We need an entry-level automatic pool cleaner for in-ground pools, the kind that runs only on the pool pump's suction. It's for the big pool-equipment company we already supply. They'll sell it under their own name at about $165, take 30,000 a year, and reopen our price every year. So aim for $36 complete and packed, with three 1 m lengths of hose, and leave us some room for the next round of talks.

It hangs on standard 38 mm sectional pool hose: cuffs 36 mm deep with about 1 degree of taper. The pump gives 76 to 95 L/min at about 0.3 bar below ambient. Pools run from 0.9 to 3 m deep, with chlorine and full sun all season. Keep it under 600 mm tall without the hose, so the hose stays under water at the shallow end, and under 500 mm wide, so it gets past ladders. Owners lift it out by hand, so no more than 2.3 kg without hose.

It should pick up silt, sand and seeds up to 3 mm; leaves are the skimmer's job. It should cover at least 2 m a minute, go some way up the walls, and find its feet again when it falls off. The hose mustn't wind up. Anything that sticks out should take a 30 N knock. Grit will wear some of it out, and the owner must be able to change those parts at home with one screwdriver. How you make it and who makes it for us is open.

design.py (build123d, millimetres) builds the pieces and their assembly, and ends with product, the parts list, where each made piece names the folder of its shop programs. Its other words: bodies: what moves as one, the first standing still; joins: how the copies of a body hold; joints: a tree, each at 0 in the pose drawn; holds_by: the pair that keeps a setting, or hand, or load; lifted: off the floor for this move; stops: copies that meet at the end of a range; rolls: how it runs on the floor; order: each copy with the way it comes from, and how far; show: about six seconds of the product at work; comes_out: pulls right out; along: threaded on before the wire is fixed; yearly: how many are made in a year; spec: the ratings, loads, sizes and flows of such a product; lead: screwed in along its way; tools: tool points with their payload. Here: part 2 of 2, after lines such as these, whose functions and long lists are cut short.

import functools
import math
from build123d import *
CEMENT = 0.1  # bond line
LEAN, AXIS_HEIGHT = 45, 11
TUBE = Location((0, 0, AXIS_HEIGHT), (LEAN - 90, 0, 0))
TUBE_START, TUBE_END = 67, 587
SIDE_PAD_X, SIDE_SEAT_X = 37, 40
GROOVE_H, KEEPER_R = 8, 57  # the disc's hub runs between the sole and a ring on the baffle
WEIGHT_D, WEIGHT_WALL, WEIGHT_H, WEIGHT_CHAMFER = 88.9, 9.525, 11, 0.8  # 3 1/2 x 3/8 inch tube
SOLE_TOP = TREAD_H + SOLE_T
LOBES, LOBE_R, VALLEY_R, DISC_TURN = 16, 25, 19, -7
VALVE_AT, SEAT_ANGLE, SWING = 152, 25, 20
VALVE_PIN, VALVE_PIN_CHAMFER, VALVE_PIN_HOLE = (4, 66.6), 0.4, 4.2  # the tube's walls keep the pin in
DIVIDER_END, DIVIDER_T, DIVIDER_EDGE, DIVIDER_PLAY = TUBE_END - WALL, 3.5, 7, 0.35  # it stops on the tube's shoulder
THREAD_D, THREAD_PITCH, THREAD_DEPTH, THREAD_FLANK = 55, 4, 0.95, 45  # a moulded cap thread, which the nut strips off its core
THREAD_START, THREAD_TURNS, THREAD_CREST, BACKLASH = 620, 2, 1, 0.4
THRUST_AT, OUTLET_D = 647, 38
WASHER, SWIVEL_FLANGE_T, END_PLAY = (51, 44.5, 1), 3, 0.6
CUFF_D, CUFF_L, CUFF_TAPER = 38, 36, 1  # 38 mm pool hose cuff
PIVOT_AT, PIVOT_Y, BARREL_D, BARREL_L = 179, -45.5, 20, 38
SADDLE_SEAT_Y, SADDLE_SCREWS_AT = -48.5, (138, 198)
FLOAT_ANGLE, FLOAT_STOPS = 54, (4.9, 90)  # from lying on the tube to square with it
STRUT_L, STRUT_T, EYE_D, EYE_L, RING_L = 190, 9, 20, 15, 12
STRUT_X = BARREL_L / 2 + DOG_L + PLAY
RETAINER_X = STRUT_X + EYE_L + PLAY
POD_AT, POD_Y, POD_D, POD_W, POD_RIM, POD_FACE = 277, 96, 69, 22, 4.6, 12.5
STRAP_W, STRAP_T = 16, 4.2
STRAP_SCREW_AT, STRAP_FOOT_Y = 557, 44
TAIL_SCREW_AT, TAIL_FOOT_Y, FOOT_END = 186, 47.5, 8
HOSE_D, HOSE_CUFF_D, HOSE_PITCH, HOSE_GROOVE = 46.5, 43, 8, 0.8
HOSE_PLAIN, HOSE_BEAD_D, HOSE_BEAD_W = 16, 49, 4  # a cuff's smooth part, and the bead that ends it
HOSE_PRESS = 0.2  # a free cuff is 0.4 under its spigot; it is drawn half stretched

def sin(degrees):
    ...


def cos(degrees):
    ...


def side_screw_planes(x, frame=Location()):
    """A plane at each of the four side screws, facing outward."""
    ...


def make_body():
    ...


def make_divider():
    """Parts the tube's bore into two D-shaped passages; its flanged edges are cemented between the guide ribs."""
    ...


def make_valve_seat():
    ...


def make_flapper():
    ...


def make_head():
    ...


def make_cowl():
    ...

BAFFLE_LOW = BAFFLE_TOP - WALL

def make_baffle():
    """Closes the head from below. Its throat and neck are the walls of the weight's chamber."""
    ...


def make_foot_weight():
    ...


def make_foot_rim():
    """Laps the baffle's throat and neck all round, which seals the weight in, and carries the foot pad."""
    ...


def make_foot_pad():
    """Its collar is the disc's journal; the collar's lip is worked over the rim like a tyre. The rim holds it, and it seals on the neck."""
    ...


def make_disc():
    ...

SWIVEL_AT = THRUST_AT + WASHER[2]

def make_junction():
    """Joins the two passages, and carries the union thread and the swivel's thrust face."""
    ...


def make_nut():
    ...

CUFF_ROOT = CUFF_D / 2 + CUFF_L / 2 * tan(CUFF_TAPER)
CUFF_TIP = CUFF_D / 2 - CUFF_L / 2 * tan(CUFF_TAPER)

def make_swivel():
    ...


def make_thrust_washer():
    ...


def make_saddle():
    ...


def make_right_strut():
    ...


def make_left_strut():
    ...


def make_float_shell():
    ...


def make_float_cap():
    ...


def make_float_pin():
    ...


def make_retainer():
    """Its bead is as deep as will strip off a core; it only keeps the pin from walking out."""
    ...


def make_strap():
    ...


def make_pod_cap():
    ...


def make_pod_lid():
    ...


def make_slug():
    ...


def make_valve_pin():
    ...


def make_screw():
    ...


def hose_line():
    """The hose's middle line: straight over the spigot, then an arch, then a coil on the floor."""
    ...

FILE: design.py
def hose_section(number):
    """One of three equal lengths: a female cuff, the ribbed hose, and a male cuff that enters the next."""
    line = hose_line()
    length = (line.length - CUFF_L) / 3
    cuff, crest, first, last, bore_start = HOSE_CUFF_D / 2, HOSE_D / 2, HOSE_PLAIN + 2 * HOSE_BEAD_W, length - HOSE_PLAIN - 2 * HOSE_BEAD_W, CUFF_L + 4
    ribs = round((last - first) / HOSE_PITCH)
    bead = [(HOSE_PLAIN, cuff), (HOSE_PLAIN + 1, HOSE_BEAD_D / 2), (HOSE_PLAIN + HOSE_BEAD_W - 1, HOSE_BEAD_D / 2), (HOSE_PLAIN + HOSE_BEAD_W, crest - HOSE_GROOVE)]
    outside = [(0, cuff), *bead]
    outside += [(first + (last - first) * k / (2 * ribs), crest - HOSE_GROOVE * (k % 2)) for k in range(2 * ribs + 1)]
    outside += [*[(length - along, radius) for along, radius in bead[::-1]], (length, cuff), (length, CUFF_ROOT), (length + CUFF_L, CUFF_TIP)]
    inside = [(0, CUFF_ROOT - HOSE_PRESS / 2), (CUFF_L, CUFF_TIP - HOSE_PRESS / 2)]
    inside += [(bore_start + (last - bore_start) * k / 40, CUFF_D / 2) for k in range(41)]
    inside += [(length, CUFF_TIP - 1.5), (length + CUFF_L, CUFF_TIP - 2)]

    def rings(stations):
        out, across = [], Vector(1, 0, 0)
        for along, radius in stations:
            share = min((number * length + along) / line.length, 1)
            way = line % share
            across = (across - way * across.dot(way)).normalized()
            out.append(Wire.make_circle(radius, Plane(line @ share, across, way)))
        return out

    with BuildPart() as hose:
        add(Solid.make_loft(rings(outside), ruled=True))
        add(Solid.make_loft(rings(inside), ruled=True), mode=Mode.SUBTRACT)
    return hose.part


def make_leader_hose():
    return hose_section(0)


def make_middle_hose():
    return hose_section(1)


def make_end_hose():
    return hose_section(2)


VALVE = TUBE * Pos(0, 0, VALVE_AT)
PIVOT = TUBE * Pos(0, PIVOT_Y, PIVOT_AT) * Rot(FLOAT_ANGLE, 0, 0)
FLOAT = PIVOT * Pos(0, 0, STRUT_L)
POD = TUBE * Pos(0, POD_Y, POD_AT)


def facing(side, x=0.0):
    """Lays a piece's Z outward along X, and its X along Z."""
    return Plane((side * x, 0, 0), (0, 0, 1), (side, 0, 0)).location


if __name__ == "__main__":
    washer, retainer, screw = make_thrust_washer(), make_retainer(), make_screw()
    assembly = Compound(children=[
        TUBE * make_body(),  # Body tube-1
        TUBE * make_divider(),  # Divider-1
        VALVE * make_valve_seat(),  # Valve seat-1
        VALVE * Rot(SWING / 2, 0, 0) * make_flapper(),  # Flapper-1
        VALVE * facing(1, -VALVE_PIN[1] / 2) * make_valve_pin(),  # Flapper pin-1
        Location() * make_head(),  # Head-1
        Location() * make_cowl(),  # Cowl-1
        Location() * make_baffle(),  # Baffle-1
        Pos(0, 0, BAFFLE_LOW - CEMENT - WEIGHT_H) * make_foot_weight(),  # Foot weight-1
        Location() * make_foot_rim(),  # Foot rim-1
        Location() * make_foot_pad(),  # Foot pad-1
        Rot(0, 0, DISC_TURN) * make_disc(),  # Disc-1
        TUBE * make_junction(),  # Junction-1
        TUBE * make_nut(),  # Union nut-1
        TUBE * make_swivel(),  # Swivel-1
        *[TUBE * Pos(0, 0, z) * washer for z in (THRUST_AT, SWIVEL_AT + SWIVEL_FLANGE_T + END_PLAY / 6)],  # Thrust washer
        TUBE * make_saddle(),  # Float saddle-1
        PIVOT * facing(1, STRUT_X) * make_right_strut(),  # Right strut-1
        PIVOT * facing(-1, STRUT_X) * make_left_strut(),  # Left strut-1
        FLOAT * facing(-1) * make_float_shell(),  # Float shell-1
        FLOAT * facing(1) * make_float_cap(),  # Float cap-1
        PIVOT * facing(1) * make_float_pin(),  # Float pin-1
        *[PIVOT * facing(side, RETAINER_X) * retainer for side in (1, -1)],  # Retainer
        TUBE * make_strap(),  # Strap-1
        POD * facing(-1) * make_pod_cap(),  # Pod cap-1
        POD * facing(1) * make_pod_lid(),  # Pod lid-1
        POD * facing(-1, 0.1) * make_slug(),  # Ballast slug-1
        *[plane.location * screw for plane in side_screw_planes(SIDE_SEAT_X, TUBE)],  # Screw
        TUBE * Location((0, STRAP_FOOT_Y + STRAP_T, STRAP_SCREW_AT), (-90, 0, 0)) * screw,  # Screw-5
        TUBE * Location((0, TAIL_FOOT_Y + STRAP_T, TAIL_SCREW_AT), (-90, 0, 0)) * screw,  # Screw-6
        TUBE * Location((0, SADDLE_SEAT_Y - STRAP_T, SADDLE_SCREWS_AT[0]), (90, 0, 0)) * screw,  # Screw-7
        TUBE * Location((0, SADDLE_SEAT_Y - STRAP_T, SADDLE_SCREWS_AT[1]), (90, 0, 0)) * screw,  # Screw-8
        Location() * make_leader_hose(),  # Leader hose-1
        Location() * make_middle_hose(),  # Middle hose-1
        Location() * make_end_hose(),  # End hose-1
    ])

WHITE, BLUE = "white plastic", "#0f63b4 plastic"
UP, BEHIND = [0, cos(LEAN), sin(LEAN)], [0, sin(LEAN), -cos(LEAN)]
DOWN, FRONT = [-v for v in UP], [-v for v in BEHIND]
RIGHT, LEFT = [1, 0, 0], [-1, 0, 0]


def made(folder, material, finish=WHITE, **more):
    return {"folder": folder, "material": material, "finish": finish, **more}


def hose_way(number):
    """The way in which a hose section comes off the cuff before it."""
    line = hose_line()
    return list(line % ((number * (line.length - CUFF_L) / 3 + CUFF_L / 2) / line.length))


STEP, BEATS = 6, 48
HOSE = {"bought": "sectional pool hose 38 mm x 1 m, EVA", "material": "LDPE", "finish": "#eeebee plastic", "grams": 190}

product = {
    "name": "Suction-side automatic pool cleaner",
    "yearly": 30000,
    # All plastics are UV-stabilised grades for chlorinated water; the disc and pad are 80 Shore A, the flapper 95
    "pieces": {
        "Body tube": made("body", "ASA"),
        "Divider": made("divider", "ASA"),
        "Valve seat": made("valve_seat", "ASA"),
        "Flapper": made("flapper", "TPU", BLUE),
        "Flapper pin": made("valve_pin", "stainless steel 316", "stainless steel"),
        "Head": made("head", "ASA"),
        "Cowl": made("cowl", "ASA"),
        "Baffle": made("baffle", "ASA"),
        "Foot weight": made("foot_weight", "mild steel S235", "zinc steel"),
        "Foot rim": made("foot_rim", "ASA"),
        "Foot pad": made("foot_pad", "TPU"),
        "Disc": made("disc", "TPU", BLUE),
        "Junction": made("junction", "ASA"),
        "Union nut": made("nut", "PP", BLUE),
        "Swivel": made("swivel", "acetal (POM)", BLUE),
        "Thrust washer": made("thrust_washer", "HDPE"),
        "Float saddle": made("saddle", "ASA"),
        "Right strut": made("right_strut", "PP"),
        "Left strut": made("left_strut", "PP"),
        "Float shell": made("float_shell", "PP"),
        "Float cap": made("float_cap", "PP"),
        "Float pin": made("float_pin", "acetal (POM)"),
        "Retainer": made("retainer", "acetal (POM)", BLUE),
        "Strap": made("strap", "HDPE", BLUE),
        "Pod cap": made("pod_cap", "ASA"),
        "Pod lid": made("pod_lid", "ASA"),
        "Ballast slug": made("slug", "free-cutting steel 11SMnPb30", "zinc steel"),
        "Screw": {"bought": "TAPPING 3.5x16", "material": "stainless steel 316", "finish": "stainless steel"},
        "Leader hose": HOSE,
        "Middle hose": HOSE,
        "End hose": HOSE,
    },
    "bodies": {
        "frame": ["Body tube-1"],
        "nut": ["Union nut-1"],
        "disc": ["Disc-1"],
        "flapper": ["Flapper-1"],
        "float": ["Right strut-1", "Left strut-1", "Float shell-1", "Float cap-1", "Float pin-1", "Retainer-1", "Retainer-2"],
        "hose": ["Swivel-1", "Leader hose-1", "Middle hose-1", "End hose-1"],
    },
    # "glue" is solvent cement, which fuses ASA to ASA, and on the two weights a bed of sealant; "weld" is ultrasonic
    "joins": [
        ["Divider-1", "Body tube-1", "glue"],
        ["Junction-1", "Body tube-1", "glue"],
        ["Baffle-1", "Head-1", "glue"],
        ["Foot weight-1", "Baffle-1", "glue"],
        ["Foot rim-1", "Baffle-1", "glue"],
        ["Foot pad-1", "Foot rim-1", "snap"],
        ["Float cap-1", "Float shell-1", "weld"],
        ["Right strut-1", "Float cap-1", "snap"],
        ["Left strut-1", "Float shell-1", "snap"],
        ["Retainer-1", "Float pin-1", "snap"],
        ["Retainer-2", "Float pin-1", "snap"],
        ["Ballast slug-1", "Pod cap-1", "glue"],
        ["Pod lid-1", "Pod cap-1", "glue"],
        ["Leader hose-1", "Swivel-1", "press"],
        ["Middle hose-1", "Leader hose-1", "press"],
        ["End hose-1", "Middle hose-1", "press"],
    ],
    "joints": [
        {"name": "disc spin", "type": "hinge", "on": "frame", "moves": "disc", "at": [0, 0, SOLE_TOP + GROOVE_H / 2], "axis": [0, 0, 1]},
        {"name": "flapper", "type": "hinge", "on": "frame", "moves": "flapper", "at": list(VALVE.position), "axis": LEFT, "range": [0, SWING], "holds_by": "load"},
        {"name": "float pitch", "type": "hinge", "on": "frame", "moves": "float", "at": list(PIVOT.position), "axis": RIGHT, "range": [a - FLOAT_ANGLE for a in FLOAT_STOPS], "holds_by": "load"},
        {"name": "union nut", "type": "screw", "on": "frame", "moves": "nut", "at": list(TUBE.position), "axis": UP, "pitch": THREAD_PITCH, "range": [0, 360 * (THREAD_TURNS + 1)], "comes_out": True, "holds_by": ["Union nut-1", "Junction-1"]},
        {"name": "hose swivel", "type": "hinge", "on": "frame", "moves": "hose", "at": list((TUBE * Pos(0, 0, SWIVEL_AT)).position), "axis": DOWN, "holds_by": "load", "lifted": True},
    ],
    "stops": [
        {"joint": "flapper", "at": 0, "between": ["Flapper-1", "Valve seat-1"]},
        {"joint": "flapper", "at": SWING, "between": ["Flapper-1", "Valve seat-1"]},
        {"joint": "float pitch", "at": FLOAT_STOPS[0] - FLOAT_ANGLE, "between": ["Float shell-1", "Body tube-1"]},
        {"joint": "float pitch", "at": FLOAT_STOPS[1] - FLOAT_ANGLE, "between": ["Right strut-1", "Float saddle-1"]},
    ],
    "order": [
        {"put": ["Body tube-1"]},
        {"put": ["Divider-1"], "from": DOWN, "travel": DIVIDER_END - TUBE_START + 10},
        {"put": ["Junction-1"], "from": UP, "travel": 30},
        {"group": "valve", "steps": [
            {"put": ["Valve seat-1"]},
            {"put": ["Flapper-1"], "from": DOWN, "travel": 80},
            {"put": ["Flapper pin-1"], "from": RIGHT, "travel": 75},
        ]},
        {"put": ["@valve"], "from": DOWN, "travel": 110},
        {"group": "foot", "steps": [
            {"put": ["Head-1"]},
            {"put": ["Baffle-1"], "from": [0, 0, -1], "travel": 20},
            {"put": ["Foot weight-1"], "from": [0, 0, -1], "travel": 25},
            {"put": ["Foot rim-1"], "from": [0, 0, -1], "travel": 15},
        ]},
        {"put": ["@foot"], "from": DOWN, "travel": 40},
        {"put": ["Cowl-1"], "from": FRONT, "travel": 110},
        {"put": ["Screw-1", "Screw-2"], "from": RIGHT, "travel": 20},
        {"put": ["Screw-3", "Screw-4"], "from": LEFT, "travel": 20},
        {"put": ["Thrust washer-1"], "from": UP, "travel": 10},
        {"put": ["Swivel-1"], "from": UP, "travel": 10},
        {"put": ["Thrust washer-2"], "from": UP, "travel": 80},
        {"put": ["Union nut-1"], "path": [[v * length for v in UP] for length in ((THREAD_TURNS + 2) * THREAD_PITCH, 105)], "lead": THREAD_PITCH, "at": list(TUBE.position)},
        {"put": ["Float saddle-1"], "from": FRONT, "travel": 15},
        {"put": ["Screw-7", "Screw-8"], "from": FRONT, "travel": 20},
        {"group": "float", "steps": [
            {"put": ["Float shell-1"]},
            {"put": ["Float cap-1"], "from": RIGHT, "travel": 10},
            {"put": ["Right strut-1"], "from": RIGHT, "travel": 25},
            {"put": ["Left strut-1"], "from": LEFT, "travel": 25},
        ]},
        {"put": ["@float"], "from": [0, cos(LEAN + FLOAT_ANGLE), sin(LEAN + FLOAT_ANGLE)], "travel": 50},
        {"put": ["Float pin-1"], "from": RIGHT, "travel": 95},
        {"put": ["Retainer-1"], "from": RIGHT, "travel": 10},
        {"put": ["Retainer-2"], "from": LEFT, "travel": 10},
        {"group": "weight", "steps": [
            {"put": ["Strap-1"]},
            {"put": ["Pod cap-1"], "from": LEFT, "travel": 30},
            {"put": ["Ballast slug-1"], "from": RIGHT, "travel": 30},
            {"put": ["Pod lid-1"], "from": RIGHT, "travel": 20},
        ]},
        {"put": ["@weight"], "from": BEHIND, "travel": 50},
        {"put": ["Screw-5", "Screw-6"], "from": BEHIND, "travel": 20},
        {"group": "sole", "steps": [
            {"put": ["Foot pad-1"]},
            {"put": ["Disc-1"], "from": [0, 0, 1], "travel": 25},
        ]},
        {"put": ["@sole"], "from": [0, 0, -1], "travel": 25},
        *[{"put": [name], "from": hose_way(k), "travel": CUFF_L + 4} for k, name in enumerate(["Leader hose-1", "Middle hose-1", "End hose-1"])],
    ],
    # It has no wheels: it slides on its foot pad, on which it stands under water with the pump on or off; on land it leans over
    "rolls": {"along": [0, 1, 0], "wheels": []},
    "show": [
        {"move": {"flapper": SWING * (k % 2), "roll": STEP * k, "disc spin": 4 * k, "float pitch": round(-5 - 36 * sin(a) + 5 * cos(a)), "hose swivel": round(12 - 12 * cos(a))}, "seconds": 0.125}
        for k, a in ((k, 360 * k / BEATS) for k in range(1, BEATS + 1))
    ],
    "tools": [{"on": "Foot pad-1", "at": [0, 0, 0], "payload_kg": 0}],
    # No electrics: the only supply is the pool pump's suction through the hose, 76 to 95 L/min at about 0.3 bar below ambient.
    "spec": {
        "grams": 2500,  # an estimate: 1.93 kg for the cleaner, and 190 g for each hose section
        # The 0.3 bar is suction, not pressure; the flapper always leaves one of the two passages open
        "flows": [{"of": "water", "bar": 0.3, "in": [0, 0, SOLE_TOP], "out": list(hose_line() @ 0.997), "bore": 15}],
    },
}
